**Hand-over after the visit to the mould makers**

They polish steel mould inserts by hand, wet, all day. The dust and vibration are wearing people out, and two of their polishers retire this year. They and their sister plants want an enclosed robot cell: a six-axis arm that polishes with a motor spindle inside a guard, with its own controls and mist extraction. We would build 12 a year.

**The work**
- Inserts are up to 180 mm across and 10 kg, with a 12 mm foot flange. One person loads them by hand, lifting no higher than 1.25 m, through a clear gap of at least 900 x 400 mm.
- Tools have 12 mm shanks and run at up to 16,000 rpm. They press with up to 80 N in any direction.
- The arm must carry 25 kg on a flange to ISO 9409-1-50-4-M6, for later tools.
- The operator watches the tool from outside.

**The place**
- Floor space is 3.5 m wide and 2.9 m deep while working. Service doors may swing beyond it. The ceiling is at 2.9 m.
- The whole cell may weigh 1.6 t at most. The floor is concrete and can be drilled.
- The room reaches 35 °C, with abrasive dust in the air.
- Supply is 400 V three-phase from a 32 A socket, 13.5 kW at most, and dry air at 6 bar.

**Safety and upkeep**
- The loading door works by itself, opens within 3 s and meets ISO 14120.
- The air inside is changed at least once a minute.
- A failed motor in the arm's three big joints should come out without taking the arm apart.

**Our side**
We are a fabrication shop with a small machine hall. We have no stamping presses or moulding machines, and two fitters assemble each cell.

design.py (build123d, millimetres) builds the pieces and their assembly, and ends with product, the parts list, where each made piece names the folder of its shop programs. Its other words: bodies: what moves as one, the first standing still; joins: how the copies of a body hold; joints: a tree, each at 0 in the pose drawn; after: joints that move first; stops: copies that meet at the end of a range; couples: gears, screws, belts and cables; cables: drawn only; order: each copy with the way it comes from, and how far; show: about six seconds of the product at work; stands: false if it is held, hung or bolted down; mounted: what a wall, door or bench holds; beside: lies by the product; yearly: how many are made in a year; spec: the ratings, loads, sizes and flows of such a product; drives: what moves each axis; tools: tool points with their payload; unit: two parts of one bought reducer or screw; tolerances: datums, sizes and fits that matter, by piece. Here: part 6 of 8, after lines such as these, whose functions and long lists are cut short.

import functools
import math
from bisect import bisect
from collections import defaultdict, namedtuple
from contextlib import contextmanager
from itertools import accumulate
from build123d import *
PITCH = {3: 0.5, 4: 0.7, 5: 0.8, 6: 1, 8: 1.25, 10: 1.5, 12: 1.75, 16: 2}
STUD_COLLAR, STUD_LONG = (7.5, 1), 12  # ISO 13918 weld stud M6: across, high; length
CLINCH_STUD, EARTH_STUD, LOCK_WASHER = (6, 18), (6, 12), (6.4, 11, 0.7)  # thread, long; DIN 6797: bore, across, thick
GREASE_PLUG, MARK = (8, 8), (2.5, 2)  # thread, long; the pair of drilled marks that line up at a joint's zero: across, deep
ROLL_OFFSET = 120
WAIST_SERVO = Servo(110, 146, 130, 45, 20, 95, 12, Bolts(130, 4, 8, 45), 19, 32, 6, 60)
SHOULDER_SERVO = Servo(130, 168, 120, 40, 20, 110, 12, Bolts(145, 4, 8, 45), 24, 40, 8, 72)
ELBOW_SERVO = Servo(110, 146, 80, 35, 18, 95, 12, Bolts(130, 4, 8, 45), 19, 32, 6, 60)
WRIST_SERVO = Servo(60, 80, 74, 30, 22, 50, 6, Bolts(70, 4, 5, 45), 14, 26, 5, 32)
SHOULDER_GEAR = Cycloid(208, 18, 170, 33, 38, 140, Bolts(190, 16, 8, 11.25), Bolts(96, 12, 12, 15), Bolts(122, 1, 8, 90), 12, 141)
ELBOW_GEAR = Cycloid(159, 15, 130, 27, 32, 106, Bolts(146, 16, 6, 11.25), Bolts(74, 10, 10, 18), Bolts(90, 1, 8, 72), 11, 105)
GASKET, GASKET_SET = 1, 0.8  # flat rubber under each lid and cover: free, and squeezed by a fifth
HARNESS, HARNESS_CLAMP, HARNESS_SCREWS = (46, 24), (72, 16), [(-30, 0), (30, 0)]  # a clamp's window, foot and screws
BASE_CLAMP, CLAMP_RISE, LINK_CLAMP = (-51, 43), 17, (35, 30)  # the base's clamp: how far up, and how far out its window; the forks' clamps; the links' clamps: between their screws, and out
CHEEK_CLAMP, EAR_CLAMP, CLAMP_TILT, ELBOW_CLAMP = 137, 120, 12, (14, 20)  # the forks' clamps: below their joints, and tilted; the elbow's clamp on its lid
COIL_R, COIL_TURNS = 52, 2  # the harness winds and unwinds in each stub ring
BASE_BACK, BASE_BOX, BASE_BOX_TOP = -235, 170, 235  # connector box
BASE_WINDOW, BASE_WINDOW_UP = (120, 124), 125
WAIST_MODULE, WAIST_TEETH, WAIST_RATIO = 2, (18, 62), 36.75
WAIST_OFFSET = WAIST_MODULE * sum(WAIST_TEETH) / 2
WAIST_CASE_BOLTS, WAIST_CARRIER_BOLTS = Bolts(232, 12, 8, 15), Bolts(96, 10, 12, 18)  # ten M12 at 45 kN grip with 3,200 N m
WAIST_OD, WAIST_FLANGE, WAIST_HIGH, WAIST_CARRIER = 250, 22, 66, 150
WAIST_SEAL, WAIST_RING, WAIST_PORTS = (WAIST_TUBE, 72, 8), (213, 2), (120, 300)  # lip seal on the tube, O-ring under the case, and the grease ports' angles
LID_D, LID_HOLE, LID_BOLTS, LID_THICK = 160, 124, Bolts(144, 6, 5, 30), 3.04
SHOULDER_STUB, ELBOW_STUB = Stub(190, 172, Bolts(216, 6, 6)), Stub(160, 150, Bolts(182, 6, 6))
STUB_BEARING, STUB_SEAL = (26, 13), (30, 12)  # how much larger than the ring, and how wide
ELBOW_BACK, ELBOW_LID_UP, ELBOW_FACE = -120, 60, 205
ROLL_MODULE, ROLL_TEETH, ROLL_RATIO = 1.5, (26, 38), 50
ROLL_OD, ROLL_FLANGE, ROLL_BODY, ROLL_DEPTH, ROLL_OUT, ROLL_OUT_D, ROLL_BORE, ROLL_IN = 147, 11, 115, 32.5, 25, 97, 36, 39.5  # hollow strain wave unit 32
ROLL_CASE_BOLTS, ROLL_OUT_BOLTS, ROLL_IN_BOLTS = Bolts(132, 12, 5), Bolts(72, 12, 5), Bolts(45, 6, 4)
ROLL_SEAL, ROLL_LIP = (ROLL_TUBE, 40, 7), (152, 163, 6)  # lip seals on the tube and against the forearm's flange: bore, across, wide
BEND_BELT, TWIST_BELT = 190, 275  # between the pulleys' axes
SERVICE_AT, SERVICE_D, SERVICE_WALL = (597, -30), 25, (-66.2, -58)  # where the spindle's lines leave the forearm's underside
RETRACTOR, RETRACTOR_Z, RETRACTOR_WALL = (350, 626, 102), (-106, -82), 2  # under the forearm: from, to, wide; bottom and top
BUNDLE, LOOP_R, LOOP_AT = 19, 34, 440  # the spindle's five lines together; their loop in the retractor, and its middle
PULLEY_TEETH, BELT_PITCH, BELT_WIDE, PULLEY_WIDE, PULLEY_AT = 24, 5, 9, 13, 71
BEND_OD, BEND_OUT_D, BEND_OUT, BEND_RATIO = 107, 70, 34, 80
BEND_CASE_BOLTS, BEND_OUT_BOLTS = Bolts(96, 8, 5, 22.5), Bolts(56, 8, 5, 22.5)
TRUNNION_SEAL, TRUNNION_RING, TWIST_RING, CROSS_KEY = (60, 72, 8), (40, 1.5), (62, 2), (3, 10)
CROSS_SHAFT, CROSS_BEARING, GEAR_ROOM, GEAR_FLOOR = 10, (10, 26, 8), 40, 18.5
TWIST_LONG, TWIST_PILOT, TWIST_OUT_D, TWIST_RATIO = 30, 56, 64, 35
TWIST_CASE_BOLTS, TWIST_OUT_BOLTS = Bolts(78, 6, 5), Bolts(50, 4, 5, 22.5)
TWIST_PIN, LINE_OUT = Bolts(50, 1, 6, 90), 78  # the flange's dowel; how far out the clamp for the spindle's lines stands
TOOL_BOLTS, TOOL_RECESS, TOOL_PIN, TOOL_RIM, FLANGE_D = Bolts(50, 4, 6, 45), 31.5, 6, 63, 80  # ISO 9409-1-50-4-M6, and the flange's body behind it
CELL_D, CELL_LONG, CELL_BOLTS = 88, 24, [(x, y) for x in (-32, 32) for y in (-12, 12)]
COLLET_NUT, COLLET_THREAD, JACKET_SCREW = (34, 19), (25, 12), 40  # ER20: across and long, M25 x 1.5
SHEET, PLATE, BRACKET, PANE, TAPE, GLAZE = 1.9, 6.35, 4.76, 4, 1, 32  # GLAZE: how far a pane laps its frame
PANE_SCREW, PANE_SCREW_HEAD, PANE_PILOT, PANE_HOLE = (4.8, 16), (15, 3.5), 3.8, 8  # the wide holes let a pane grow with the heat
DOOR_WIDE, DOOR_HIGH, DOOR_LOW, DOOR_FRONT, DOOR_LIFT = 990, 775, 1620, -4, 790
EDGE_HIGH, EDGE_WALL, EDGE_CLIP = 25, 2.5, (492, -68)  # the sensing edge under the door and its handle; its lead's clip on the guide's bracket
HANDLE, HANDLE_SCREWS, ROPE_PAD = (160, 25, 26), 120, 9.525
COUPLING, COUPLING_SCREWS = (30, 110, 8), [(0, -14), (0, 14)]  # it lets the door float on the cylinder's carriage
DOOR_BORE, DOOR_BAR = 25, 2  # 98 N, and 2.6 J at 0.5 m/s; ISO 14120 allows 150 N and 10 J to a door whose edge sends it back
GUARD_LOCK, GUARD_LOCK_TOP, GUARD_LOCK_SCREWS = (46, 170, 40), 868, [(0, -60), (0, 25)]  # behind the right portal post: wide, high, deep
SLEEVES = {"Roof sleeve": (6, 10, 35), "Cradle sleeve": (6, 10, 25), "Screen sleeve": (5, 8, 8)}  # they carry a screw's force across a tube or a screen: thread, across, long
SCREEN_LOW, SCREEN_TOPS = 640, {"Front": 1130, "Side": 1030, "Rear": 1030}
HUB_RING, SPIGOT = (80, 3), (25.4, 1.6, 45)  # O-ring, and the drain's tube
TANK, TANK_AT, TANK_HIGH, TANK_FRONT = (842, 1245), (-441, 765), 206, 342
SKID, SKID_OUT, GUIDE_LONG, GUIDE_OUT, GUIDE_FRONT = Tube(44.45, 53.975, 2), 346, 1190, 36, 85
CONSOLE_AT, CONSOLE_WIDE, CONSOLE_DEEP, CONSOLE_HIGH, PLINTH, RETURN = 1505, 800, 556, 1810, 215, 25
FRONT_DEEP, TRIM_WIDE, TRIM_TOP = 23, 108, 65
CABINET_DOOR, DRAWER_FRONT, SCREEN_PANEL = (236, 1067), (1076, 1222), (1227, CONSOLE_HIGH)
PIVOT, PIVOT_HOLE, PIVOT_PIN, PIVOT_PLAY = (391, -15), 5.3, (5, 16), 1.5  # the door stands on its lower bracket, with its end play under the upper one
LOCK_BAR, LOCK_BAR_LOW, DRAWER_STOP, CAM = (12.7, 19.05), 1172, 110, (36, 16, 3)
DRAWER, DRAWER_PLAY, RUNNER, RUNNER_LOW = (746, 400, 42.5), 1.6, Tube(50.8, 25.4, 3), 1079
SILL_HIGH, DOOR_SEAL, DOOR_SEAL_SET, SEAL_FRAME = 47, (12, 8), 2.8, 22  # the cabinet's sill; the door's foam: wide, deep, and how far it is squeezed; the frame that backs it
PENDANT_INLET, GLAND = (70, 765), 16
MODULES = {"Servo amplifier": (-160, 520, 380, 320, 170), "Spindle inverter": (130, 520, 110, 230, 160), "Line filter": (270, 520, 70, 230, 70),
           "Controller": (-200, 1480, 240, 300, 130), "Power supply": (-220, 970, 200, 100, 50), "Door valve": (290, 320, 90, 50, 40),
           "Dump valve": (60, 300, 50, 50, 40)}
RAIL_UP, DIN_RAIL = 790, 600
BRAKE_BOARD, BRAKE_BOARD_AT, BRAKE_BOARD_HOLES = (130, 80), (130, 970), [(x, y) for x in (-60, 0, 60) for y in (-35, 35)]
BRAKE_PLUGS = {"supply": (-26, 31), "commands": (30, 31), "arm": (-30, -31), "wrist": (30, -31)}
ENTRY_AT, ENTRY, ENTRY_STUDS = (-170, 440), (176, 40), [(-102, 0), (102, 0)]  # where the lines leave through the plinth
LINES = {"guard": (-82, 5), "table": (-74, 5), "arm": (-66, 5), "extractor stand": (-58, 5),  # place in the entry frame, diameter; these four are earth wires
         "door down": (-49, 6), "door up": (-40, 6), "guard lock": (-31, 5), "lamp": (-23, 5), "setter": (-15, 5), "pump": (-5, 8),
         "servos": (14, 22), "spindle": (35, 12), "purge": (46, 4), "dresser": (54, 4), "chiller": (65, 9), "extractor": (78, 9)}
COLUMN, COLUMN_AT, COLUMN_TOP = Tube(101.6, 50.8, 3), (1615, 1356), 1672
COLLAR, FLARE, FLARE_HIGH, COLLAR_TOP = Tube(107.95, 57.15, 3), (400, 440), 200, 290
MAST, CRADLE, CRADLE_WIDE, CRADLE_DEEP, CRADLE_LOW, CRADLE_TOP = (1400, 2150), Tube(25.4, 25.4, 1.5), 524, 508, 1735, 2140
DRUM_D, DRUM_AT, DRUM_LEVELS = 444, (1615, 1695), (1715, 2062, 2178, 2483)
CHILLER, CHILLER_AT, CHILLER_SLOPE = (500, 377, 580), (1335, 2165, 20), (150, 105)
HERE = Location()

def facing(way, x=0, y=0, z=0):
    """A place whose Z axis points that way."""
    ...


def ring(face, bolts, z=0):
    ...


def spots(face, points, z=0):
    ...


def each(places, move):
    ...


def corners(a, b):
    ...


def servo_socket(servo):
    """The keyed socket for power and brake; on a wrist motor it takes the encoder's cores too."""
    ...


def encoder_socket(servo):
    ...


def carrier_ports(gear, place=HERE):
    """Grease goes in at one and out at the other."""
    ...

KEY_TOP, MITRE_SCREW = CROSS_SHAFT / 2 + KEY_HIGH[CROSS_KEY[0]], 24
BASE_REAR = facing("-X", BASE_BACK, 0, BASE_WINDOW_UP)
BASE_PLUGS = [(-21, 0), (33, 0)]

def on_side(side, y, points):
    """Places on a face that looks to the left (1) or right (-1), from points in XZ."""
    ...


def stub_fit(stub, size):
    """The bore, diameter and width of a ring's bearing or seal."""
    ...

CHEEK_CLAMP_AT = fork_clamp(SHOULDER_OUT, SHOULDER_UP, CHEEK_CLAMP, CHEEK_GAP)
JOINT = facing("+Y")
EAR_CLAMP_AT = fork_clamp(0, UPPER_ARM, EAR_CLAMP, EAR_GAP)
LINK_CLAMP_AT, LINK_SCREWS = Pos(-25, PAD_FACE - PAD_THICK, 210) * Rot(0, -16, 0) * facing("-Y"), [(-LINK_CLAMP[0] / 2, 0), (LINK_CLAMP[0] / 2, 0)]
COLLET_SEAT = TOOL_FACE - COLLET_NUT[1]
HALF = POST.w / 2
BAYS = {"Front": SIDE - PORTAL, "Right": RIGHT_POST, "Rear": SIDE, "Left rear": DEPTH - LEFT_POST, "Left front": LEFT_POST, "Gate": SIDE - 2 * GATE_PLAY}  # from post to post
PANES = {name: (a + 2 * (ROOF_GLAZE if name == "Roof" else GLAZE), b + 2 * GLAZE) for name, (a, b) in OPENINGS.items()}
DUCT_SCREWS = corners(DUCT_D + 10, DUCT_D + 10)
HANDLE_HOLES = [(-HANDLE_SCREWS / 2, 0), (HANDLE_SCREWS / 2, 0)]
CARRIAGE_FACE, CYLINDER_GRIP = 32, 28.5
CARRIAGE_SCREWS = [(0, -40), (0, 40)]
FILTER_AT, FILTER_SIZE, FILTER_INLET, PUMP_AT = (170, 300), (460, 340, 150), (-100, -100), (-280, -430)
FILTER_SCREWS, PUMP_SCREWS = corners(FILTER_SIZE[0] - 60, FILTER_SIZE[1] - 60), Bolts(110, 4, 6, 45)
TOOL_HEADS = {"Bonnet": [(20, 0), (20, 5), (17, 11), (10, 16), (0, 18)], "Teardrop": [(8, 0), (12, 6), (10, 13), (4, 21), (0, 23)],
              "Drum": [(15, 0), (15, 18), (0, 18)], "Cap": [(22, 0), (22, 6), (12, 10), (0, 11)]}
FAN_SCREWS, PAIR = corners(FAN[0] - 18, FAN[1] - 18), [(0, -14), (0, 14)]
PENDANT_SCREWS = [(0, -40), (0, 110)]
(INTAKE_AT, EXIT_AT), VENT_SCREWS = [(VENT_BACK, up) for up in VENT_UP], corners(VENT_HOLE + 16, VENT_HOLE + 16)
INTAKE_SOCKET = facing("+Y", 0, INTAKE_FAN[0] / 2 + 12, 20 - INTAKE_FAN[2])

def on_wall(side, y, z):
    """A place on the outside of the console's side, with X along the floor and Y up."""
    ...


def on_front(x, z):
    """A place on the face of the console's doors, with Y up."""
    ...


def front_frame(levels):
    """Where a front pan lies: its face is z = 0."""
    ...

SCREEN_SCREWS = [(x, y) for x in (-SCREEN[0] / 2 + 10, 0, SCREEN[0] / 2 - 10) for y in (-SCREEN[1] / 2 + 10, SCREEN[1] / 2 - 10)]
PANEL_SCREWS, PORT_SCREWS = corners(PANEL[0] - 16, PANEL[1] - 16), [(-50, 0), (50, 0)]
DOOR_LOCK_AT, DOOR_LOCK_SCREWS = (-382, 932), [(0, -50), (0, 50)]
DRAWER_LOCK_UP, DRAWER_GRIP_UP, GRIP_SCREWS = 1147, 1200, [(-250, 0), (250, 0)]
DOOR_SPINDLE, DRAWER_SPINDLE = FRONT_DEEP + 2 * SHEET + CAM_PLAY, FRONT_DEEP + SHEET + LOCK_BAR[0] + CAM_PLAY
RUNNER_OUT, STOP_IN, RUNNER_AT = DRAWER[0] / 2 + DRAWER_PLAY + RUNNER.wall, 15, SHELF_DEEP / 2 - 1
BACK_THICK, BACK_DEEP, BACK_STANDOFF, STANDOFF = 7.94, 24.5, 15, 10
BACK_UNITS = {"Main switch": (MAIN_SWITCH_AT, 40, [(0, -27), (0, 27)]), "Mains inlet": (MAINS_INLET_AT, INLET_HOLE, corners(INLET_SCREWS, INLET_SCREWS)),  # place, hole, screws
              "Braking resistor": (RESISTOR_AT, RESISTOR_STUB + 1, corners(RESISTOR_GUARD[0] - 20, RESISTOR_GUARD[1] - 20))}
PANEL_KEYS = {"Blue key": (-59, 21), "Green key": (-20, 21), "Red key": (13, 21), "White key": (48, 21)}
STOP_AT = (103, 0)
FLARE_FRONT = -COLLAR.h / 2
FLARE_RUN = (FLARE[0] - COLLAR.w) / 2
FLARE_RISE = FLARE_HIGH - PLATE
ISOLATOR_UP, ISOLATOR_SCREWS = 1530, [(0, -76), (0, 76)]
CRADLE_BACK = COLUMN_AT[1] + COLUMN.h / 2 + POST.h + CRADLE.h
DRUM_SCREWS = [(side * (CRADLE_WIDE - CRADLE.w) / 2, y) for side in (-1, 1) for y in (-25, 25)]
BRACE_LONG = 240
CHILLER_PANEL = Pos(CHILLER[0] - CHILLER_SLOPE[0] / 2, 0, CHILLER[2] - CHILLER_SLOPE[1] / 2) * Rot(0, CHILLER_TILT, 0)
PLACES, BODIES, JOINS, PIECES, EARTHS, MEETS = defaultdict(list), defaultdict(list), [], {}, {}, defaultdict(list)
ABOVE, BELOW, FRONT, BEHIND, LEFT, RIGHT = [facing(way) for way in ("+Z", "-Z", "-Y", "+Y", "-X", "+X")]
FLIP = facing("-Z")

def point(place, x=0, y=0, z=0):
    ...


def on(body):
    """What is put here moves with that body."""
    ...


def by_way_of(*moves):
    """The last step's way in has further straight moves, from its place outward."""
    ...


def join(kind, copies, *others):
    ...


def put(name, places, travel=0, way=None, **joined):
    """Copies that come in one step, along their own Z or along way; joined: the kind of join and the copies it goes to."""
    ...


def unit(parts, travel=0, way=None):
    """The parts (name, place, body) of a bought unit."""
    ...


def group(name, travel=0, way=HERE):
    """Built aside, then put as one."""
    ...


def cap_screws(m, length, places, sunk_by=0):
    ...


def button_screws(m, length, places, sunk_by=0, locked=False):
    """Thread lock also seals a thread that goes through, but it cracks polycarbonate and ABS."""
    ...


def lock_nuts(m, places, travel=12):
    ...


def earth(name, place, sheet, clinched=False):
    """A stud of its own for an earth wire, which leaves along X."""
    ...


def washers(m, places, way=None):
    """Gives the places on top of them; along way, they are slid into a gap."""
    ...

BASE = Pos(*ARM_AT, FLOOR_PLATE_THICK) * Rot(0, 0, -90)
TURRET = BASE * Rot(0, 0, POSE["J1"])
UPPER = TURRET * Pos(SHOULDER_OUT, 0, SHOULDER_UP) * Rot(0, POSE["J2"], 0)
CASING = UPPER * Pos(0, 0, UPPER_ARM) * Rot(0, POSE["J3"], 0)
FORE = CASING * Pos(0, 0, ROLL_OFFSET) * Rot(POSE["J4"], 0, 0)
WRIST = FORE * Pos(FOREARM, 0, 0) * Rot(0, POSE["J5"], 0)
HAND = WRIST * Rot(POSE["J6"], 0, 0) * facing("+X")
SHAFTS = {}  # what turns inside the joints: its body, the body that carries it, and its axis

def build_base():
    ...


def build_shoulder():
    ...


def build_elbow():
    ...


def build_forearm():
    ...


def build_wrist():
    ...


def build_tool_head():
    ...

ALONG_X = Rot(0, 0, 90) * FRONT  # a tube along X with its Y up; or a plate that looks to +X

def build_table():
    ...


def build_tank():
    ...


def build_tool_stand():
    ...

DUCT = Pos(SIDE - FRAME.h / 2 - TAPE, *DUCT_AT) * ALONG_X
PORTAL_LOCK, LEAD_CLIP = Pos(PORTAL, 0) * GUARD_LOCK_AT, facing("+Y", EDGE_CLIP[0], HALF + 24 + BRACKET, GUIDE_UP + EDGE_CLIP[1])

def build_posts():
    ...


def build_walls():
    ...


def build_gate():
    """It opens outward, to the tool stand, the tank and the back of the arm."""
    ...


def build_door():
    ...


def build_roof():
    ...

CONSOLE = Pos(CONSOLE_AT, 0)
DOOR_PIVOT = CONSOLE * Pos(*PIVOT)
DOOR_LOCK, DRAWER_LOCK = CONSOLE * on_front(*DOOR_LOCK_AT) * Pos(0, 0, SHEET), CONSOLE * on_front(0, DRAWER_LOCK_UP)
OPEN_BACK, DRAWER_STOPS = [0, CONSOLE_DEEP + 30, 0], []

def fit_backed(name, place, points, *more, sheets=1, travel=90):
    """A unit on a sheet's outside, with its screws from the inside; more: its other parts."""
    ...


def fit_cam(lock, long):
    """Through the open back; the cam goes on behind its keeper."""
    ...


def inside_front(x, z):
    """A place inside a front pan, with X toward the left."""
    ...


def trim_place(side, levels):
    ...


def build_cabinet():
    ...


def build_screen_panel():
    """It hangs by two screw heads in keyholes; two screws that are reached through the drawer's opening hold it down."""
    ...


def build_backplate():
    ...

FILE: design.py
def build_console_front():
    with on("cabinet door"):
        with group("cabinet door", 60, FRONT):
            door = put("Cabinet door", CONSOLE * front_frame(CABINET_DOOR))
            backing = CONSOLE * facing("-Y", 0, DOOR_SEAL_SET - DOOR_SEAL[1], sum(CABINET_DOOR) / 2)
            frame = put("Seal frame", backing, 30, BEHIND, weld=door)
            earth("cabinet door", inside_front(320, 1000), door)
            put("Door trim", trim_place(1, CABINET_DOOR), 30, FRONT, glue=door)
            put("Lock trim", trim_place(-1, CABINET_DOOR), 30, FRONT, glue=door)
            fit_backed("Swing handle", DOOR_LOCK, DOOR_LOCK_SCREWS, ("Handle lever", DOOR_LOCK, "door lock"), sheets=2)
            put("Door seal", backing, 30, BEHIND, glue=frame)
        put("Pivot pin", DOOR_PIVOT * Pos(0, 0, CABINET_DOOR[0] + SHEET), PIVOT_PIN[1] + 4, rests=door)
        by_way_of([-60, 0, 0], [0, 0, SILL_HIGH], OPEN_BACK)
    put("Pivot pin", DOOR_PIVOT * Pos(0, 0, CABINET_DOOR[1] + PIVOT_PLAY + BRACKET), PIVOT_PIN[1] + 4, rests=["Pivot bracket-2"])
    with on("door lock"):
        fit_cam(DOOR_LOCK, DOOR_SPINDLE)
    with on("drawer"), group("drawer", DRAWER[1], FRONT):
        front = put("Drawer front", CONSOLE * front_frame(DRAWER_FRONT))
        put("Drawer", CONSOLE * Pos(0, DRAWER[1] / 2 + SHEET - FRONT_DEEP, RUNNER_LOW + RUNNER.wall), 30, BEHIND, weld=front)
        put("Drawer trim", [trim_place(side, DRAWER_FRONT) for side in (-1, 1)], 30, FRONT, glue=front)
        fit_backed("Drawer grip", CONSOLE * on_front(0, DRAWER_GRIP_UP), GRIP_SCREWS)
        unit([("Drawer lock", DRAWER_LOCK), ("Lock plug", DRAWER_LOCK, "drawer lock")], 50)
        put("Barrel nut", DRAWER_LOCK * facing("-Z", z=-SHEET), 50)
    with on("drawer lock"):
        fit_cam(DRAWER_LOCK, DRAWER_SPINDLE)
    for side in (-1, 1):
        stop = CONSOLE * Pos(side * (RUNNER_OUT - STOP_IN), DRAWER_STOP, RUNNER_LOW + RUNNER.w)
        button_screws(6, 12, [stop], locked=True)
        by_way_of([-side * 60, 0, 0], OPEN_BACK)
        DRAWER_STOPS.extend(lock_nuts(6, [stop * facing("-Z", z=-RUNNER.wall)]))
        by_way_of([-side * 60, 0, 0], [0, 0, 40], OPEN_BACK)


# ---------------------------------------------------------------- extractor and chiller
ISOLATOR = facing("-Y", COLUMN_AT[0], COLUMN_AT[1] - COLUMN.h / 2, ISOLATOR_UP)


def leaning(origin, along, up):
    return Plane(origin, along, Vector(along).cross(Vector(up))).location


def build_extractor():
    foot, cradle = Pos(*COLUMN_AT), Pos(COLUMN_AT[0], CRADLE_BACK)
    with group("extractor stand", 20):
        base = put("Flare base", foot)
        collar = put("Collar", foot, 20, weld=base)
        column = put("Column", foot, COLLAR_TOP, weld=collar)
        put("Isolator pad", ISOLATOR, 20, weld=column)
        earth("extractor stand", foot * facing("-X", -COLUMN.w / 2, 0, COLLAR_TOP + 100) * Rot(0, 0, 180), column)
        low = foot * Pos(0, FLARE_FRONT, PLATE)
        put("Flare front", low * FRONT, 20, weld=base + collar)
        for side in (-1, 1):
            put("Flare side", low * leaning((side * FLARE[0] / 2, 0, 0), (0, 1, 0), (-side * FLARE_RUN, 0, FLARE_RISE)) * Pos(0, 0, min(side, 0) * LID_THICK), 20, ABOVE, weld=base)
        put("Flare back", low * leaning((0, FLARE[1] - 4, 0), (-1, 0, 0), (0, COLLAR.h + 4 - FLARE[1], FLARE_RISE)), 20, weld=base)
        mast = put("Mast", foot * Pos(0, COLUMN.h / 2 + HALF), 20, BEHIND, weld=column)
        bars = put("Cradle bar", [cradle * Pos(0, -CRADLE.h / 2, z) * ALONG_X for z in (CRADLE_LOW + CRADLE.h / 2, CRADLE_TOP - CRADLE.h / 2)], 20, BEHIND, weld=mast)
        for side in (-1, 1):
            edge = cradle * Pos(side * (CRADLE_WIDE - CRADLE.w) / 2, 0)
            upright_bar = put("Cradle upright", edge * Pos(0, -CRADLE.h / 2), 20, BEHIND, weld=bars)
            arm = put("Cradle arm", edge * Pos(0, 0, CRADLE_TOP - CRADLE.h / 2) * Rot(0, 0, 180) * FRONT, 20, BEHIND, weld=upright_bar)
            inset = (BRACE_LONG - CRADLE.w) / 2 * math.sqrt(0.5)
            put("Cradle brace", edge * Pos(0, inset, CRADLE_TOP - CRADLE.h - inset) * Rot(-45, 0, 0) * Rot(0, 0, 90), 40, RIGHT if side > 0 else LEFT, weld=upright_bar + arm)
            put("Cradle stop", edge * Pos(0, CRADLE_DEEP + 19.05 * (side < 0), CRADLE_TOP) * Rot(0, 0, 90 - 90 * side), 20, BEHIND, weld=arm)
    drum = Pos(*DRUM_AT)
    bowl, *_ = unit([("Extractor bowl", drum), ("Extractor head", drum), ("Extractor motor", drum), ("Filter ring", drum * Pos(0, 0, DRUM_LEVELS[2])), ("After filter", drum),
                     ("Filter lid", drum * Pos(0, 0, DRUM_LEVELS[3] - 33))], 550)
    bolts = spots(drum, DRUM_SCREWS, CRADLE_TOP + 5)
    cap_screws(6, 45, bolts)
    sleeves = each(bolts, facing("-Z", z=-5 - CRADLE.wall))
    put("Cradle sleeve", sleeves, 36)
    lock_nuts(6, each(sleeves, Pos(0, 0, SLEEVES["Cradle sleeve"][2])))
    put("Duct plate", DUCT, 20)
    duct, _ = unit([("Duct", HERE), ("Duct flange", DUCT * Pos(0, 0, SHEET))], 40, BELOW)
    join("clamp", [duct], bowl)
    button_screws(6, 20, spots(DUCT, DUCT_SCREWS, SHEET + 3))
    lock_nuts(6, washers(6, each(spots(DUCT, DUCT_SCREWS, -PANE), FLIP)), 12)
    unit([("Isolator", ISOLATOR), ("Isolator lid", ISOLATOR), ("Isolator knob", ISOLATOR)], 20)
    button_screws(5, 12, spots(ISOLATOR, ISOLATOR_SCREWS, PLATE + 6), 110)
    chiller = Pos(*CHILLER_AT)
    unit([("Chiller case", chiller), ("Chiller works", chiller), ("Chiller grille", chiller * Pos(CHILLER[0], 0) * ALONG_X), ("Chiller panel", chiller * CHILLER_PANEL),
          ("Chiller cap", chiller * CHILLER_PANEL * Pos(0, -90, 5))], 20)

for build in (build_base, build_shoulder, build_elbow, build_forearm, build_wrist, build_tool_head, build_posts, build_door, build_table, build_tank, build_tool_stand,
              build_walls, build_gate, build_extractor, build_roof, build_cabinet, build_console_front, build_screen_panel, build_backplate):
    build()


# ---------------------------------------------------------------- materials, finishes and bought units
STEEL, SHEET_STEEL, STAINLESS, ALUMINIUM, CAST = "mild steel S235", "steel DC01", "stainless steel 304", "aluminium 6061-T6", "aluminium A356"
CRIMSON, BLACK, YELLOW, GREY, PALE = "#a51d3f paint", "#1c1c1b paint", "#e0d020 paint", "#8b8b89 paint", "#a39a90 paint"


def made(material, finish, *names, **more):
    for name in names:
        PIECES[name] = {"folder": name.lower().replace(" ", "_"), "material": material, "finish": finish, **more}


def bought(sold_as, *parts, **more):
    """parts: (name, material, finish, grams, threads ...)."""
    for name, material, finish, grams, *threads in parts:
        PIECES[name] = {"bought": sold_as, "material": material, "finish": finish, "grams": grams, **({"threads": sum(threads, [])} if threads else {}), **more}


def female(places, m, depth, pitch=None):
    return [{"male": False, "d": m, "pitch": pitch or PITCH[m], "from": point(place), "to": point(place, z=-depth)} for place in places]


def male(m, long, pitch=None, place=HERE):
    return [{**female([place], m, long, pitch)[0], "male": True}]


def from_behind(points, m=4, depth=8):
    return female(each(spots(HERE, points), FLIP), m, depth)


made("cast iron", BLACK, "Base")
made(CAST, YELLOW, "Turret", "Upper arm", "Elbow", "Forearm", "Cheek cover", "Ear cover", "Fork cover")
made(ALUMINIUM, YELLOW, "Roll housing", "Forearm flange", "Wrist")
made(ALUMINIUM, BLACK, "Waist housing")
made(ALUMINIUM, "aluminium", "Shoulder motor plate", "Elbow motor plate", "Bearing housing", "Table hub", "Table", "Tool rack", "Head plate")
made(ALUMINIUM, "aluminium", "Spindle clamp", "Belt motor plate")
made(STAINLESS, "stainless steel", "Waist tube", "Roll tube")  # lip seals run on them
made("steel C45", "blackened steel", "Shoulder stub ring", "Elbow stub ring", "Trunnion", "Cross shaft", "Tool flange", "Toe clamp")
made("case-hardening steel 16MnCr5", "steel", "Waist pinion")
made("alloy steel 42CrMo4", "steel", "Roll pinion", "Roll wheel")
made(SHEET_STEEL, YELLOW, "Round lid", "Elbow lid", "Battery lid", "Web cover")
made(STEEL, "zinc steel", "Pulley axle", "Turret ring", "Waist stop")
made(ALUMINIUM, "aluminium", "Backplate")
made("rubber", "black rubber", "Connector gasket", "Lid gasket", "Battery gasket", "Cheek gasket", "Ear gasket", "Fork gasket")
made(STEEL, CRIMSON, "Corner post", "Middle post", "Hinge post", "Lock post", "Left portal post", "Right portal post", "Post foot", "Frame lug", "Header", "Left pulley box", "Right pulley box", "Box cap")
made(STEEL, BLACK, "Floor plate", "Connector plate", "Sill", "Stile", "Mirrored stile", "Gate stile", *[f"{bay} rail" for bay in BAYS], "Roof beam", "Roof bar", "Door stile", "Door rail", "Lock pad", "Carriage plate", "Guide bracket",
     "Chassis", "Pivot bracket", "Left runner", "Right runner", "Lock bar", "Panel lug", "Tank track", "Tank guide", "Counterweight")
made(SHEET_STEEL, BLACK, "Upper panel", "Lower panel", "Duct plate", "Plinth", "Left side", "Right side", "Console roof", "Screen panel", "Drawer front", "Drawer", "Cabinet door", "Seal frame", "Back cover",
     "Cabinet sill", "Lower shelf", "Upper shelf", "Shelf back")
made(SHEET_STEEL, PALE, "Left screen trim", "Right screen trim", "Drawer trim", "Door trim", "Lock trim")
made("PC", "clear", *[f"{name} pane" for name in PANES], "Duct pane", *[f"{name} screen" for name in SCREEN_TOPS])
made("acetal (POM)", "black plastic", "Rope pulley", "Weight shoe")
made(STEEL, "#6f6c6a paint", "Bed side", "Bed end", "Bed plate", "Table leg", "Bearer", "Table beam")
made(STAINLESS, "stainless steel", "Tray", "Tray end", "Screen strip", "Drain spigot", "Tank", "Tank front", "Tank back", "Tank lid", "Tank hatch", "Skid")
made(STEEL, GREY, "Stand leg", "Stand rail", "Stand tie", "Stand brace", "Stand top", "Flare base", "Flare front", "Flare side", "Flare back", "Collar", "Column", "Mast",
     "Cradle upright", "Cradle bar", "Cradle arm", "Cradle brace", "Cradle stop", "Isolator pad")
made(STEEL, BLACK, "Rope pad", threads=female([Pos(0, 0, ROPE_PAD)], 10, ROPE_PAD))
made(STEEL, GREY, "Stand foot", folder="post_foot")
made(STEEL, BLACK, "Gate pad", folder="isolator_pad")
made("FR4", "green", "Brake board", "Battery board")

SERVOS = {"Waist": (WAIST_SERVO, "2.2 kW 7 N m 5000 rpm", 8, 8600), "Shoulder": (SHOULDER_SERVO, "3 kW 9.5 N m 5000 rpm", 15, 12500),
          "Elbow": (ELBOW_SERVO, "1.5 kW 4.8 N m 5000 rpm", 8, 6200), "Wrist": (WRIST_SERVO, "400 W 1.27 N m 6000 rpm", 1.9, 1700)}
for name, (servo, rating, holds, grams) in SERVOS.items():
    bought(f"AC servo motor {servo.frame} frame 400 V {rating} with shaft seal, 24 V brake {holds} N m and absolute encoder",
           (f"{name} servo stator", "steel", "black paint", round(0.58 * grams)), (f"{name} servo brake", "steel", "black paint", round(0.16 * grams)),
           (f"{name} servo encoder", "PA6", "red plastic", round(0.02 * grams)), (f"{name} servo rotor", "steel", "steel", round(0.24 * grams), female([Pos(0, 0, servo.reach)], 6, 18)))
for name, gear, rating, grams in (("Shoulder", SHOULDER_GEAR, 1000, 13000), ("Elbow", ELBOW_GEAR, 412, 6300)):
    bought(f"cycloidal reducer {gear.ratio}:1, {rating} N m, with main bearings and seals", (f"{name} reducer case", "steel", "steel", round(0.36 * grams)),
           (f"{name} reducer carrier", "steel", "steel", round(0.59 * grams), female(carrier_ports(gear), GREASE_PLUG[0], 10)), (f"{name} reducer input", "steel", "steel", round(0.05 * grams)))
bought(f"hollow cycloidal reducer {WAIST_RATIO}:1, 980 N m, with centre gear, main bearings and seals", ("Waist reducer case", "steel", "steel", 8500),
       ("Waist reducer carrier", "steel", "steel", 9400, female(ring(HERE, WAIST_CARRIER_BOLTS, WAIST_HIGH), WAIST_CARRIER_BOLTS.m, 22)), ("Waist centre gear", "steel", "steel", 1600))
bought(f"hollow strain wave gear unit size 32, {ROLL_RATIO}:1, with crossed roller bearing", ("Roll reducer housing", "steel", "steel", 2700),
       ("Roll reducer output", "steel", "steel", 1100, female(ring(HERE, ROLL_OUT_BOLTS, ROLL_OUT), 5, 10)),
       ("Roll wave generator", "steel", "steel", 350, female(ring(facing("-Z", z=-ROLL_IN), ROLL_IN_BOLTS), 4, 6)))
bought(f"strain wave gear unit size 25, {BEND_RATIO}:1, with crossed roller bearing", ("Bend reducer housing", "steel", "steel", 850),
       ("Bend reducer output", "steel", "steel", 420, female(ring(facing("-Z", z=-BEND_OUT), BEND_OUT_BOLTS), 5, 10)), ("Bend wave generator", "steel", "steel", 230))
bought(f"compact cycloidal reducer {TWIST_RATIO}:1, 34 N m, with output bearing", ("Twist reducer case", "steel", "blackened steel", 620),
       ("Twist reducer output", "steel", "steel", 480, female(ring(HERE, TWIST_OUT_BOLTS, TWIST_LONG), 5, 10)), ("Twist reducer input", "steel", "steel", 75))
for name, number, grams in (("Trunnion", "6811", 83), ("Cross", "6000", 19)):
    bought(f"ball bearing {number}-2RS", (f"{name} bearing inner ring", "steel", "steel", round(0.3 * grams)), (f"{name} bearing outer ring", "steel", "steel", round(0.7 * grams)))
for name, stub in (("Shoulder", SHOULDER_STUB), ("Elbow", ELBOW_STUB)):
    bought("sealed thin-section ball bearing {} x {} x {}".format(*stub_fit(stub, STUB_BEARING)), (f"{name} bearing inner ring", "steel", "steel", stub.d), (f"{name} bearing outer ring", "steel", "steel", 2 * stub.d))
for name, size, grams in (("Shoulder", stub_fit(SHOULDER_STUB, STUB_SEAL), 160), ("Elbow", stub_fit(ELBOW_STUB, STUB_SEAL), 135), ("Waist", WAIST_SEAL, 24), ("Roll", ROLL_SEAL, 7), ("Trunnion", TRUNNION_SEAL, 16)):
    bought("radial shaft seal {} x {} x {}".format(*size), (f"{name} seal", "rubber NBR", "black rubber", grams))
bought("face lip seal {} x {} x {}".format(*ROLL_LIP), ("Face seal", "rubber NBR", "black rubber", 14))
bought("self-adhesive closed-cell foam pad, 1 thick", ("Web seal", "foam", "black rubber", 3))
bought("hexagon socket grease plug M8, with thread sealant", ("Grease plug", "steel", "zinc steel", 2.5, male(*GREASE_PLUG)))
bought("parallel key DIN 6885 A 3 x 3 x 10", ("Key", "steel", "steel", 0.7))
bought("polyurethane tube 30 x 40, 90 Shore A, 30 long", ("Stop sleeve", "TPE", "black rubber", 20))
bought(f"dress pack wrist clamp for a flange of {TOOL_RIM}, rubber lined for a bundle of {BUNDLE}", ("Line holder", "aluminium", "black paint", 45))
bought(f"dress pack spring retractor for a bundle of {BUNDLE}, takes up 360 with 15 to 30 N, with entry clamp", ("Retractor", "PA6", "black plastic", 300))
bought("mitre gear module 1.5, 20 teeth, hardened, with keyway", ("Mitre gear", "steel", "blackened steel", 52, female([facing("+X", 12, 0, MITRE_SCREW)], 4, 5.5)))
for name, bore, tip in (("Keyed pulley", WRIST_SERVO.shaft, 9.5), ("Cross pulley", CROSS_SHAFT, 6.5)):
    bought(f"timing pulley HTD 5M, 24 teeth, bore {bore} with keyway", (name, "aluminium", "aluminium", 34, female([facing("+X", 16, 0, PULLEY_WIDE / 2)], 4, 16 - tip)))
for name, centres in (("Bend belt", BEND_BELT), ("Twist belt", TWIST_BELT)):
    bought(f"timing belt HTD 5M, {2 * centres + PULLEY_TEETH * BELT_PITCH} long, {BELT_WIDE} wide", (name, "rubber", "black rubber", 20))
bought("modular connector size 24 B, keyed, with hood: six modules for 400 V 40 A, signals, water or air", ("Base connector", "aluminium", "grey paint", 650))
bought("six-axis force and torque sensor 1000 N, 24 V", ("Load cell", "aluminium", "aluminium", 450, female(spots(HERE, CELL_BOLTS, CELL_LONG), 6, 12)))
bought("motor spindle 400 V 2.2 kW 1.3 N m 16000 rpm, with encoder, ER20 nose and a hole for the locking bar", ("Spindle body", "stainless steel", "#d6d8e4 paint", 4600),
       ("Spindle shaft", "steel", "steel", 1300, male(*COLLET_THREAD, 1.5, Pos(0, 0, COLLET_SEAT + COLLET_THREAD[1]))))
bought("ER20 collet for 12 mm with its clamp nut", ("Collet", "steel", "steel", 100, female([Pos(0, 0, COLLET_SEAT + COLLET_THREAD[1])], *COLLET_THREAD, 1.5)))
bought("spindle cooling jacket, closed, bore 88", ("Spindle jacket", "aluminium", "#2f7d3b paint", 220, female([facing("+X", 51, 0, JACKET_SCREW)], 5, 7)))
bought("polishing disc 56, shank 12", ("Disc tool", "aluminium", "aluminium", 75))
for shape in TOOL_HEADS:
    bought(f"{shape.lower()} polishing tool, shank 12", (f"{shape} tool", "aluminium", "light grey plastic", 45))
bought("tool dresser 24 V 30 W", ("Dresser", "aluminium", "aluminium", 600, male(10, 9)))
bought("tool setter 24 V with stylus", ("Tool setter", "aluminium", "black paint", 600, male(8, 14)))
bought("mould insert", ("Workpiece", "steel", "steel", 7000), prop=True)
bought("coolant filter unit, 40 l/min", ("Coolant filter", "stainless steel", "stainless steel", 6000, from_behind(FILTER_SCREWS, 6, 12)))
bought("immersion coolant pump 400 V 250 W", ("Coolant pump", "cast iron", "grey paint", 6500, female(ring(FLIP, PUMP_SCREWS), 6, 12)))
bought("rodless air cylinder, bore 25, stroke 790, 1 to 8 bar, cushioned", ("Cylinder barrel", "aluminium", "#4a4a4c paint", 2700),
       ("Cylinder carriage", "aluminium", "aluminium", 380, female([facing("+X", CARRIAGE_FACE, y, z) for y, z in CARRIAGE_SCREWS], 6, 9)))
bought("profile rail size 15 with two blocks", ("Guide rail", "steel", "steel", 1500), ("Guide block", "steel", "steel", 180, female(on_side(1, 24, corners(26, 26)), 4, 6)))
bought("guard lock 2000 N, locked by a spring and released by its solenoid actuator, 24 V 8 W, with coded safety switch and escape release", ("Guard lock", "zinc", "black paint", 770), ("Lock bolt", "stainless steel", "stainless steel", 26))
bought(f"self-adhesive safety edge 24 V, {EDGE_HIGH} high, ISO 13856-2, made up from lengths of {DOOR_WIDE} and {HANDLE[0]}, with its lead", ("Door edge", "rubber", "black rubber", 310))
bought("P-clip 5 for an M4 screw", ("Lead clip", "PA6", "black plastic", 1))
bought("gate lock 24 V 2000 N, locked by a spring and released by power, with coded safety switch and escape release", ("Gate lock", "PA6", "black plastic", 600))
bought("gate handle with coded tongue and padlock eye", ("Gate handle", "aluminium", "black paint", 300))
bought("steel hinge 80 x 64, 30 kg, one leaf to weld on", ("Fixed leaf", "steel", BLACK, 135), ("Moving leaf", "steel", BLACK, 115))
bought("floating coupling for a rodless cylinder of bore 25", ("Door coupling", "steel", "zinc steel", 150, female(spots(HERE, COUPLING_SCREWS, COUPLING[2]), 6, COUPLING[2])))
bought("flange-head tapping screw ST4.8 x 16, head 15", ("Pane screw", "steel", "blackened steel", 3.5, male(*PANE_SCREW, -1.6)))
bought("three-piece ball valve DN20 with a socket-weld end for 1 inch tube and a hose tail", ("Drain valve", STAINLESS, "stainless steel", 380))
bought("filler cap 60 with dipstick", ("Filler cap", "PA6", "black plastic", 60))
bought("self-adhesive soft closed-cell foam strip 12 x 8", ("Door seal", "foam", "black rubber", 40))
bought("filter fan 255 x 255, 24 V 19 W, 230 m3/h, blowing in, IP54", ("Intake fan", "ABS", "black plastic", 2000, from_behind(VENT_SCREWS)))
bought("exit filter 255 x 255, IP54", ("Exit filter", "ABS", "black plastic", 450, from_behind(VENT_SCREWS)))
bought("coded target for the guard lock, with a cross hole for its bolt", ("Lock target", "steel", "black plastic", 350))
bought("ledge handle 160", ("Door handle", "PA6", "black plastic", 120, from_behind(HANDLE_HOLES, 5, 14)))
for name in PANES:
    bought("double-sided foam glazing tape 28 x 1", (f"{name} tape", "foam", "black rubber", 60))
bought("split grommet for five lines, hole 25", ("Service grommet", "rubber NBR", "black rubber", 5))
bought("harness clamp 46 x 24, rubber lined", ("Harness clamp", "PA6", "black plastic", 25))
bought("harness clamp 46 x 24, rubber lined, on a high foot with M5 inserts", ("Base harness clamp", "PA6", "black plastic", 55, from_behind(HARNESS_SCREWS, 5, 12)))
bought("harness clamp 46 x 24, rubber lined, with M6 inserts", ("Link clamp", "PA6", "black plastic", 45, from_behind(LINK_SCREWS, 6, 13)))
bought("cable entry frame with split grommets", ("Entry frame", "PA6", "black plastic", 110))
bought("jointed coolant hose with nozzle, bore 6, on a sealed bulkhead M16 x 1.5", ("Coolant nozzle", "acetal (POM)", "blue plastic", 45, male(GLAND, 8, 1.5)))
bought("drain hose 25 with worm clip", ("Hose clip", "rubber NBR", "black rubber", 30))
PIECES["Hub ring"] = {"bought": f"ORING {HUB_RING[0]}x{HUB_RING[1]}", "material": "rubber NBR"}
PIECES["Stop buffer"] = {"bought": "FOOT 10x3"}
for name, (m, across, long) in SLEEVES.items():
    bought(f"steel spacer sleeve for M{m}, {across} x {long}", (name, "steel", "zinc steel", round(0.3 * long)))
bought(f"weld stud M6 x {STUD_LONG}, ISO 13918 PT, steel 4.8, copper plated", ("Weld stud", STEEL, "copper plated steel", 3, male(6, STUD_LONG - STUD_COLLAR[1], place=Pos(0, 0, STUD_LONG))))
PIECES["Clinch stud"] = {"bought": f"STUD M{CLINCH_STUD[0]}x{CLINCH_STUD[1]}"}
PIECES["Earth stud"] = {"bought": f"STUD M{EARTH_STUD[0]}x{EARTH_STUD[1]}"}
bought("toothed lock washer DIN 6797 A M6", ("Lock washer", "steel", "zinc steel", 0.3))
bought("tinned tube lug M6 for 6 mm2", ("Ring terminal", "copper, tinned", "tin", 2))
bought("clevis pin ISO2341 A 5 x 16, zinc-plated", ("Pivot pin", "steel", "zinc steel", 3))
bought("swaged rope stud M10 x 50 for 3 mm wire rope", ("Rope stud", "steel", "blackened steel", 45, male(10, 50)))
bought("eye bolt M8", ("Rope eye", "steel", "zinc steel", 35, male(8, 12)))
bought("LED tube lamp 24 V 30 W", ("Lamp", "PC", "#d9d3d3 plastic", 900))
bought("lamp clip 43", ("Lamp clip", "PA6", "#d9d3d3 plastic", 14))
bought("levelling castor 250 kg, M12", ("Castor", "aluminium", "#7d766e paint", 620, male(12, 14, place=FLIP)))
bought("hole plug 16", ("Roof plug", "PA6", "grey plastic", 1))
bought("panel PC 21.5 inch, 24 V 60 W, touch screen", ("Panel PC", "aluminium", "#4a4a4b paint", 6500, from_behind(SCREEN_SCREWS, 4, 6.7)), ("Display", "glass", "#2b2a2b plastic", 500))
bought("operator panel 24 V with lit keys, key switch, hour meter and contact blocks",
       ("Operator panel", "aluminium", "#2a2a2b paint", 900, from_behind(PANEL_SCREWS, 4, 6.7), female([Pos(*STOP_AT, 7)], 22, 20, 1)),
       *[(name, "PC", f"{name.split()[0].lower()} plastic", 5) for name in PANEL_KEYS])
bought("self-adhesive legend ring 62", ("Stop collar", "PC", "yellow plastic", 4))
bought("emergency stop button 24 V, two channels, M22", ("Stop button", "PC", "red plastic", 25, male(22, 16, 1)))
bought("service port, USB and Ethernet, with flap", ("Service port", "PC", "#5a5856 plastic", 120, from_behind(PORT_SCREWS)))
bought("filter fan 24 V 5 W, blowing out", ("Filter fan", "ABS", "black plastic", 260, from_behind(FAN_SCREWS)))
bought("cable cleat", ("Cleat", "PA6", "#9a9a98 plastic", 25, from_behind(PAIR)))
bought("air filter regulator G3/8 with shut-off valve, set to 6 bar", ("Air filter", "aluminium", "#8e8c8a paint", 650, from_behind(PAIR)))
bought("pendant holder", ("Pendant holder", "PA6", "black plastic", 350, from_behind(PENDANT_SCREWS)))
bought("teach pendant 24 V with enabling switch and emergency stop", ("Pendant", "ABS", "#565452 plastic", 1100), ("Pendant screen", "glass", "#77746f plastic", 40),
       ("Pendant keys", "PC", "#b9b9b7 plastic", 30), ("Pendant stop button", "PC", "red plastic", 12))
bought("sealed cable gland M16 x 1.5, black", ("Gland", "PA6", "black plastic", 8, male(GLAND, 8, 1.5)))
bought("gland nut M16 x 1.5", ("Gland nut", "PA6", "black plastic", 2, female([Pos(0, 0, 5)], GLAND, 5, 1.5)))
bought("lockable quarter-turn handle", ("Swing handle", "PA6", "black plastic", 90, from_behind(DOOR_LOCK_SCREWS)),
       ("Handle lever", "zinc", "black paint", 90, female([facing("-Z", z=0.2 - DOOR_SPINDLE - CAM[2])], 5, 12)))
bought("drawer grip 572", ("Drawer grip", "aluminium", BLACK, 650, from_behind(GRIP_SCREWS, 4, 7)))
bought("cam lock 19 x 37", ("Drawer lock", "zinc", "chrome", 45, male(19, DRAWER_SPINDLE - 1, 1)),
       ("Lock plug", "zinc", "chrome", 30, female([facing("-Z", z=0.2 - DRAWER_SPINDLE - CAM[2])], 5, 12)))
bought("lock cam 36, square 8, with lead-in ramps", ("Lock cam", "steel", "zinc steel", 14))
bought("panel nut M19 x 1", ("Barrel nut", "steel", "zinc steel", 6, female([Pos(0, 0, 4)], 19, 4, 1)))
bought(f"pressure regulator G1/8 with gauge and pressure switch 24 V, locked at {DOOR_BAR} bar", ("Door regulator", "aluminium", "grey paint", 200))
bought("main switch, 3 poles, 400 V 32 A, lockable", ("Main switch", "PA6", "black plastic", 220, from_behind(BACK_UNITS["Main switch"][2])))
bought("panel inlet IEC 60309, 400 V 32 A, 3 phases, neutral and earth", ("Mains inlet", "PA6", "grey plastic", 200, from_behind(BACK_UNITS["Mains inlet"][2])))
bought("braking resistor 300 W with thermal switch, IP65, in an earthed touch guard", ("Braking resistor", "aluminium", "aluminium", 1800, from_behind(BACK_UNITS["Braking resistor"][2])))
for name, sold_as, grams in (("Servo amplifier", "six-axis servo amplifier 400 V 8 kW with safe torque off", 14000), ("Spindle inverter", "inverter 400 V 2.2 kW with encoder input and safe torque off", 2200),
                             ("Line filter", "mains filter 400 V 32 A", 1200), ("Controller", "robot controller 24 V 80 W with safety inputs, safe zones and safe speed", 4500), ("Power supply", "power supply 400 V to 24 V 20 A", 1100),
                             ("Door valve", "5/3 solenoid valve 24 V 2 W, external pilot, pressure centre, with exhaust throttles", 300),
                             ("Dump valve", "3/2 safety exhaust valve 24 V 2 W, with soft start", 350)):
    bought(sold_as, (name, "aluminium", "grey paint", grams))
for name, sold_as, grams in (("Breaker", "circuit breaker, 3 poles, 400 V 25 A", 350), ("Contactor", "contactor, 3 poles, 400 V 32 A, coil 24 V", 450),
                             ("Safety relay", "programmable two-channel safety relay 24 V, with delayed outputs, standstill monitor and safety edge input", 300), ("Pump starter", "motor starter 400 V 0.8 A with overload trip, coil 24 V", 220),
                             ("Terminal strip", "terminal strip 400 V 32 A with earth terminals and fuses", 420)):
    bought(sold_as, (name, "PA6", "light grey plastic", grams))
bought("DIN rail 35 x 7.5", ("DIN rail", "steel", "zinc steel", 200))
bought(f"hexagon standoff M3 x {STANDOFF}, male 6 and female", ("Board standoff", "brass", "brass", 2, male(3, 6), female([Pos(0, 0, STANDOFF)], 3, 7.5)))
bought(f"hexagon standoff M6 x {BACK_STANDOFF}, tapped through", ("Cover standoff", "steel", "zinc steel", 7, female([Pos(0, 0, BACK_STANDOFF)], 6, BACK_STANDOFF)))
bought("centrifugal mist extractor 400 V 1.5 kW, 1250 m3/h, with after filter", ("Extractor bowl", "stainless steel", "stainless steel", 6500), ("Extractor head", "stainless steel", "stainless steel", 4500),
       ("Extractor motor", "steel", "grey paint", 19000), ("Filter ring", "steel", "black paint", 1200), ("After filter", "felt", "#8c8987 plastic", 3500), ("Filter lid", "steel", "black paint", 1600))
bought("flexible duct 180 with flange and clip", ("Duct", "rubber", "black rubber", 2400), ("Duct flange", "steel", "black paint", 450))
bought("motor starter 400 V 4 A in its box", ("Isolator", "PC", "#7d7d7b plastic", 600), ("Isolator lid", "PC", "#a9a02a plastic", 200), ("Isolator knob", "PC", "#8f1d1d plastic", 40))
bought("recirculating chiller 230 V 1.1 kW", ("Chiller case", "steel", "#b9b6b0 paint", 11000), ("Chiller works", "steel", "black paint", 28000), ("Chiller grille", "ABS", "#0f55b5 plastic", 500),
       ("Chiller panel", "ABS", "#0f55b5 plastic", 350), ("Chiller cap", "PP", "white plastic", 60))


HARNESS_BEND, BUNDLE_BEND = 36, 27  # on the middle lines of the harness, and of the spindle's five lines


def via(body, link, *points, side=(0, 1, 0), r=HARNESS_BEND):
    """Stations of a cable's way, in a link's coordinates; a harness spreads along side, and bends with r."""
    return [(body, Vector(point(link, *at)), Vector(point(link, *side)) - link.position, r) for at in points]


def into(body, socket, far, depth=6):
    """The last corner, and the end in a socket."""
    return via(body, socket, (0, 0, far), (0, 0, -depth))


def listed(d, finish, way):
    return {"d": d, "finish": finish, "through": [[body, [round(v, 2) for v in at], [round(v, 4) for v in along.normalized()]] for body, at, along in way]}


def cable(d, stations, finish="black rubber"):
    """It hangs in a smooth curve through its stations."""
    legs = [b[1] - a[1] for a, b in zip(stations, stations[1:])]
    ways = [legs[0], *(u.normalized() * v.length + v.normalized() * u.length for u, v in zip(legs, legs[1:])), legs[-1]]
    return listed(d, finish, [(body, at, way) for (body, at, *_), way in zip(stations, ways)])


def rounded(d, corners, finish):
    """Straight runs between corners (body, place, radius), joined by arcs."""
    legs = [b[1] - a[1] for a, b in zip(corners, corners[1:])]
    halves = [math.radians(u.get_angle(v)) / 2 for u, v in zip(legs, legs[1:])]
    backs = [0, *(max(r * math.tan(half), 1) for (*_, r), half in zip(corners[1:], halves)), 0]
    room = [min(0.98 * leg.length / (a + b or 1), 1) for leg, a, b in zip(legs, backs, backs[1:])]
    way = [(*corners[0][:2], legs[0])]
    for (body, at, _), u, v, half, back, share in zip(corners[1:], legs, legs[1:], halves, backs[1:], map(min, room, room[1:])):
        u, v, back, count = u.normalized(), v.normalized(), back * share, math.ceil(half / 0.27)
        turns, inward = [2 * half * k / count for k in range(1, count)], v - u * u.dot(v)
        arc = [(body, at - u * back + (u * math.sin(t) + inward.normalized() * (1 - math.cos(t))) * (back / math.tan(half)), u * math.cos(t) + inward.normalized() * math.sin(t)) for t in turns]
        way += [(body, at - u * back, u), *arc, (body, at + v * back, v)]
    return listed(d, finish, [*way, (*corners[-1][:2], legs[-1])])


def laid(d, *points, finish="black rubber"):
    """On the frame, with bends of 3.5 diameters."""
    return rounded(d, [("frame", Vector(at), 3.5 * d) for at in points], finish)


def dressed(d, stations, lanes, end, finish="black rubber"):
    """In the arm's harness. lanes: its place across it, or a list with one for each station; end: the corners where it runs alone."""
    points, least, corners = [at for _, at, *_ in stations], 3.15 * d, []
    legs = [(b - a).normalized() for a, b in zip(points, points[1:])]
    for (body, at, side, r), u, v, (a, b) in zip(stations, legs[:1] + legs, legs + legs[-1:], lanes if isinstance(lanes, list) else [lanes] * len(stations)):
        way = (u + v).normalized()
        across = (side - way * side.dot(way)).normalized()
        off, out = across * a + way.cross(across) * b, (u - v).normalized() if (u - v).length > 1e-3 else Vector()
        corners.append((body, at + off + out * off.dot(out) * (1 / way.dot(u) - 1), max(r + off.dot(out), least)))
    return rounded(d, corners + [(body, at, least) for body, at, *_ in end], finish)


def cabinet(*points):
    return [(CONSOLE_AT + x, y, z) for x, y, z in points]


def clamped(body, foot, rise, *runs):
    """Stations along a clamp's window."""
    return via(body, foot, *[(0, run, rise) for run in runs], side=ACROSS)


def coiled(axis, fork, foot, end, aim):
    """From the fork's clamp over the stub ring's flange, and down its bore to y = end, where it leaves for the point aim of the moving link."""
    body, child, joint = AXES[axis]
    link, lead = joint * JOINT.inverse(), clamped(body, fork * foot, CLAMP_RISE, 20, -26)
    start = link.inverse() * Pos(lead[-1][1])
    tangent = lambda at, way: math.atan2(at.Z, at.X) + way * math.acos(COIL_R / math.hypot(at.X, at.Z))
    first, last = tangent(start.position, 1), tangent(Vector(aim), -1) + 2 * math.pi * COIL_TURNS
    count = 6 * COIL_TURNS + 1
    pitch, turns = (last - first) / count, []
    for k in range(count):
        angle, y = first + pitch * (k + 0.5), start.position.Y + (end - start.position.Y) * (k + 0.5) / count
        out = Vector(math.cos(angle), 0, math.sin(angle))
        turns += via(body if 2 * k < count else child, link, tuple(out * COIL_R / math.cos(pitch / 2) + Vector(0, y, 0)), side=tuple(out), r=COIL_R)
    return lead + turns

AXES = {"J1": ("frame", "turret", TURRET), "J2": ("turret", "upper arm", UPPER * JOINT), "J3": ("upper arm", "elbow", CASING * JOINT),
        "J4": ("elbow", "forearm", FORE * RIGHT), "J5": ("forearm", "wrist", WRIST * JOINT), "J6": ("wrist", "flange", HAND)}
ACROSS, PLUG_BACK, BASE_WAY = (1, 0, 0), BASE_BACK + 8, BASE_BACK + BASE_CLAMP[1] - 2
FROM_PLUGS = [via("frame", BASE, (PLUG_BACK, 0, BASE_WINDOW_UP + up + 4), (BASE_WAY, 0, BASE_WINDOW_UP + up + 4), r=28) for up, _ in BASE_PLUGS]
UP_THE_WAIST = (via("frame", BASE, (BASE_WAY, 0, 30), (0, 0, 30), (0, 0, 100)) + via("frame", BASE, (0, 0, 195), side=(0.6, 0.8, 0)) + via("frame", BASE, (0, 0, 290), side=(0.95, 0.3, 0))
                + via("turret", TURRET, (0, 0, 385), side=ACROSS) + via("turret", TURRET, (0, 0, 443), (43, 161, 442), side=(1, -0.2, -0.15)))
TO_SHOULDER = (FROM_PLUGS[0] + UP_THE_WAIST + coiled("J2", TURRET, CHEEK_CLAMP_AT, 100, point(LINK_CLAMP_AT, 0, -20, LINK_CLAMP[1]))
               + clamped("upper arm", UPPER * LINK_CLAMP_AT, LINK_CLAMP[1], -20, 42))
ELBOW_U = [(ELBOW_BACK - GASKET_SET + LINK_CLAMP[1], ELBOW_CLAMP[1] + y, ELBOW_LID_UP + ELBOW_CLAMP[0]) for y in (38, -38)]  # through the clamp on the elbow's lid
TO_ELBOW = (TO_SHOULDER + via("upper arm", UPPER, (-49, 72, 307), (-13, 118, 381), (-2, 132, 458), side=ACROSS)
            + coiled("J3", UPPER, EAR_CLAMP_AT, 70, ELBOW_U[0]) + via("elbow", CASING, *ELBOW_U, side=(0, 0, 1)))
TO_FOREARM = (TO_ELBOW + via("elbow", CASING, (10, 0, ROLL_OFFSET), (85, 0, ROLL_OFFSET), (140, 0, ROLL_OFFSET), side=(0, -0.5, 0.85))
              + via("forearm", FORE, (262, 0, 0), (290, 0, 0), side=(0, -1, 0)))
LOOP_Z, LOOP_OUT = sum(RETRACTOR_Z) / 2, SERVICE_AT[1] + 2 * LOOP_R
TO_HEAD = (via("forearm", FORE, (325, 0, 0), (400, SERVICE_AT[1], 46), (*SERVICE_AT, 46), (*SERVICE_AT, LOOP_Z), side=(0, -1, 0), r=BUNDLE_BEND)
           + [via("forearm", FORE, (LOOP_AT - LOOP_R, y, LOOP_Z), side=(-1, way, 0), r=LOOP_R)[0] for y, way in ((SERVICE_AT[1], -1), (LOOP_OUT, 1))]
           + via("forearm", FORE, (RETRACTOR[1] + 40, LOOP_OUT, LOOP_Z), r=60) + via("wrist", FORE, (785, -100, -105), r=60) + via("flange", HAND, (0, -LINE_OUT, 55), (0, -LINE_OUT, 125), r=28))
# each line's diameter, its place in the harness and, for the spindle's five, in grommet, retractor and clamp
LANES = {"J2": (9, (9.4, 7.5)), "J2 encoder": (5, (14.3, -7)), "J3": (9, (-14.1, 0)), "J3 encoder": (5, (-14, 7.1)), "J4": (9, (14.1, 0)), "J5": (9, (-4.7, 0)), "J6": (9, (4.7, 0)),
         "battery": (3, (-14.5, -6.2)), "spindle": (7, (0, 6.6), (2.3, 4.8)), "load cell": (5, (0, -5.3), (0, -5.5)), "purge": (4, (-9.2, 4.8), (-3.8, 5.2)),
         "left water": (5, (-9.2, -5.5), (-5.9, -0.2)), "right water": (5, (9.2, -5.5), (6, -1.6))}
AIR, WATER, EARTH = "#1c5fb0 plastic", "clear", "#8fb020 plastic"
PLUG_ENDS = [point(BASE * BASE_REAR, *plug, GASKET_SET + BRACKET + 72) for plug in BASE_PLUGS]
DUMP = MODULES["Dump valve"][:2]
PUMP = [a + b for a, b in zip(TANK_AT, PUMP_AT)]
FILTER_MOUTH = [sum(v) for v in zip(TANK_AT, FILTER_AT, FILTER_INLET)]
LID_TOP = 2 * LID_THICK + SKID.h + TANK_HIGH
LOCK_LOW, EDGE_UP, EDGE_LEAD = GUARD_LOCK_TOP - GUARD_LOCK[1], DOOR_LOW - EDGE_HIGH / 2, point(LEAD_CLIP, 10, 0, 3.7)


def to_motor(name, harness, *corners, far):
    """corners: in the coordinates of the link that carries the motor."""
    axis, *encoder = name.split()
    body, motor = SHAFTS[f"{axis} rotor"]
    link, servo = {"J1": (BASE, WAIST_SERVO), "J2": (UPPER, SHOULDER_SERVO), "J3": (CASING, ELBOW_SERVO), "J4": (CASING, WRIST_SERVO)}.get(axis, (FORE, WRIST_SERVO))
    end = via(body, link, *corners) + (into(body, motor * encoder_socket(servo), far, 4) if encoder else into(body, motor * servo_socket(servo), far))
    if not harness:
        return laid(5 if encoder else 9, *[at for _, at, *_ in end])
    d, lane = LANES[name]
    return dressed(d, harness, lane, end)


def to_head(name, socket, far, *corners, finish="black rubber"):
    d, inside, outside = LANES[name]
    harness = FROM_PLUGS[1] + TO_FOREARM[2:]
    return dressed(d, harness + TO_HEAD, [inside] * len(harness) + [outside] * len(TO_HEAD), via("flange", HAND, *corners) + into("flange", socket, far, 2), finish)


def lug(name, *beyond):
    """The end of an earth wire in its ring terminal, and points straight out from it."""
    return [point(EARTHS[name][1], 26.5 + far, 0, 2.8) for far in (0, *beyond)]


def on_plate(x, z, out):
    return CONSOLE_AT + x, CONSOLE_DEEP - out, z


def wire(d, start, *more, finish="grey plastic"):
    """Between the backplate's units, from terminal to terminal: x, z, and how far out from the plate."""
    ahead = lambda x, z, out: (x, z, out + 4 * d)
    return laid(d, *[on_plate(*at) for at in (start, ahead(*start), *more[:-1], ahead(*more[-1]), more[-1])], finish=finish)


def field(name, start, y, *points, finish="black rubber"):
    """From a terminal down through the entry frame, back along the floor to y, and on."""
    (x, z, _), (lane, d) = start, LINES[name]
    floor, level, lane = d / 2 + 0.5, 354 - 6 * list(LINES).index(name), ENTRY_AT[0] + lane
    drop = cabinet((x, 340 - 4 * d, z), (x, 340 - 4 * d, level), (lane, ENTRY_AT[1], level), (lane, ENTRY_AT[1], floor), (lane, y, floor))
    return laid(d, on_plate(*start), *drop, *[at if len(at) == 3 else (*at, floor) for at in points], finish=finish)


def terminal(x, row=-1):
    return x, RAIL_UP + 24 * row, 32


def brake_plug(name):
    return *(a + b for a, b in zip(BRAKE_BOARD_AT, BRAKE_PLUGS[name])), 24


INTAKE_FEED, INTAKE_PLUG = terminal(120, 1), point(CONSOLE * on_wall(-1, *INTAKE_AT) * INTAKE_SOCKET, z=-4)

# Rails: 400 V 3~ from the mains inlet, through main switch, 25 A breaker and line filter; behind the two contactors it feeds the servo amplifier (8 kW, held to 6 by the controller) and the spindle inverter (2.2 kW).
#   Ahead of them it feeds the terminal strip, whose fused ways go to the pump's starter, the extractor's starter and, with the neutral, the chiller: at most 13.5 kW and 22 A in all, with losses.
#   24 V 20 A from the power supply: controller, panel PC, safety relay, fans, lamp, locks and sensors; through the safety relay: brake board, dresser, pump starter's coil, door valve and dump valve.
#   3.6 V from the battery board, for the encoders.
# J1 to J6: one channel each of the servo amplifier (peak 20, 25, 14, 5, 5 and 5 A), by way of the base's first connector, which has 24 power and 60 signal poles.
#   J1 to J3: a torsion cable of 9 with thin-wall cores, 4 x 1.5 mm2 and a brake pair, and an encoder lead of 5. J4 to J6: a hybrid of 9, 4 x 0.5 mm2 with brake and encoder pairs.
# Brakes: six 24 V outputs of the brake board, 1 A each; they close whenever the safety relay drops their feed.
# Spindle and its encoder: the inverter, 5.5 A, a hybrid of 7 with thin-wall cores, 4 x 0.75 mm2 and a screened encoder pair.
#   Load cell: the controller's Ethernet port and 24 V, in the same lead as far as the inverter; both, with air and water, by way of the base's second connector.
# Harness: it is clamped in the base, under each left side cover, in the upper arm and on the elbow's lid, and laid for the middle of each joint's range; every motor's leads branch off behind a clamp.
#   At J2 and J3 about 1 m of it lies free in a greased coil of two turns, which bends as the joint turns: 125 and 140 degrees a metre. J1 twists it by 180 and J4 by 250; its cables are rated 360.
# Tool head's lines: clamped where they enter the retractor, and on the tool flange ahead of the load cell. J5 and J6 draw out up to 360 of their loop, and its spring takes back the slack.
# Stops: the buttons of console and pendant and the switches of both locks are two channels into the safety relay. It drops dresser and pump at once and has both drives brake under power;
#   after 1 s, or 4 s for the spindle, it opens safe torque off, the brakes' feed and both contactors (stop category 1).
#   A stop button or the gate also drops door valve and dump valve, which vents the cylinder; the balanced door then stays where it is.
# Lift door: at rest its valve feeds both chambers, and the dump valve's soft start fills both again after a stop. It moves only once the regulator's switch reports 1.8 bar, so the throttles always meter it.
#   The two lengths of its sensing edge are in series, and reach the safety relay through the guard lock's lead; a touch sends the door back up.
# Locks: springs hold them shut, also when the mains fail; the safety relay powers them open only while its monitor sees arm and spindle at rest.
# Key switch: automatic; teach, in which the pendant's enabling switch stands in for the locks, at 250 mm/s with the spindle off; and rescue, in which it feeds the brake of one chosen axis, with the drives off.
# The controller's safe zones keep arm and tool 100 from the guard, and the tool head off the forearm; the waist has a hard stop too.
# Fans, lamp, dresser, tool setter, door valve and the pump starter's coil are switched by the controller's inputs and outputs on the terminal strip.
# Cooling: the intake fan blows in low, past the drives; the air rises behind the shelves, and leaves at the top by the exit filter and the two small fans.
#   The braking resistor hangs outside, on the amplifier's brake output; its thermal switch stops the drives.
# Earth: from the inlet to the terminal strip and its rail; console, door, screen panel, back cover, guard, table, arm and extractor stand each have a wire and a stud of their own.
# Air: 6 bar from the filter regulator through the dump valve to the door valve's pilot and to the door regulator, which feeds that valve and purges the spindle's nose.
CABLES = [
    to_motor("J1", None, (PLUG_BACK, 48, 112), (-175, 48, 112), (-125, 66, 190), (-WAIST_OFFSET, 85, 190), far=30),
    to_motor("J1 encoder", None, (PLUG_BACK, 42, 94), (-150, 42, 94), (-110, 60, 93), far=22),
    to_motor("J2", TO_SHOULDER, (45, 50, 275), (50, 20, 195), (0, 44, 160), far=60),
    to_motor("J2 encoder", TO_SHOULDER, (22, 14, 272), (-20, 20, 160), (-18, 56, 115), far=40),
    to_motor("J3", TO_ELBOW[:-1], (ELBOW_U[1][0], -48, 60), (-50, -48, 150), (0, 19, 165), far=60),
    to_motor("J3 encoder", TO_ELBOW[:-1], (ELBOW_U[1][0] - 7, -57, 60), (-72, -57, 150), (-45, 20, 165), (0, 42, 145), far=52),
    to_motor("J4", TO_ELBOW, (-40, -28, 105), (-5, -35, 185), (56, -45, 195), far=44),
    to_motor("J5", TO_FOREARM, (390, 20, 40), (614, -8, 42), far=34),
    to_motor("J6", TO_FOREARM, (380, -8, 0), (380, -14, -59), (320, -26, -59), (320, -32, 0), far=60),
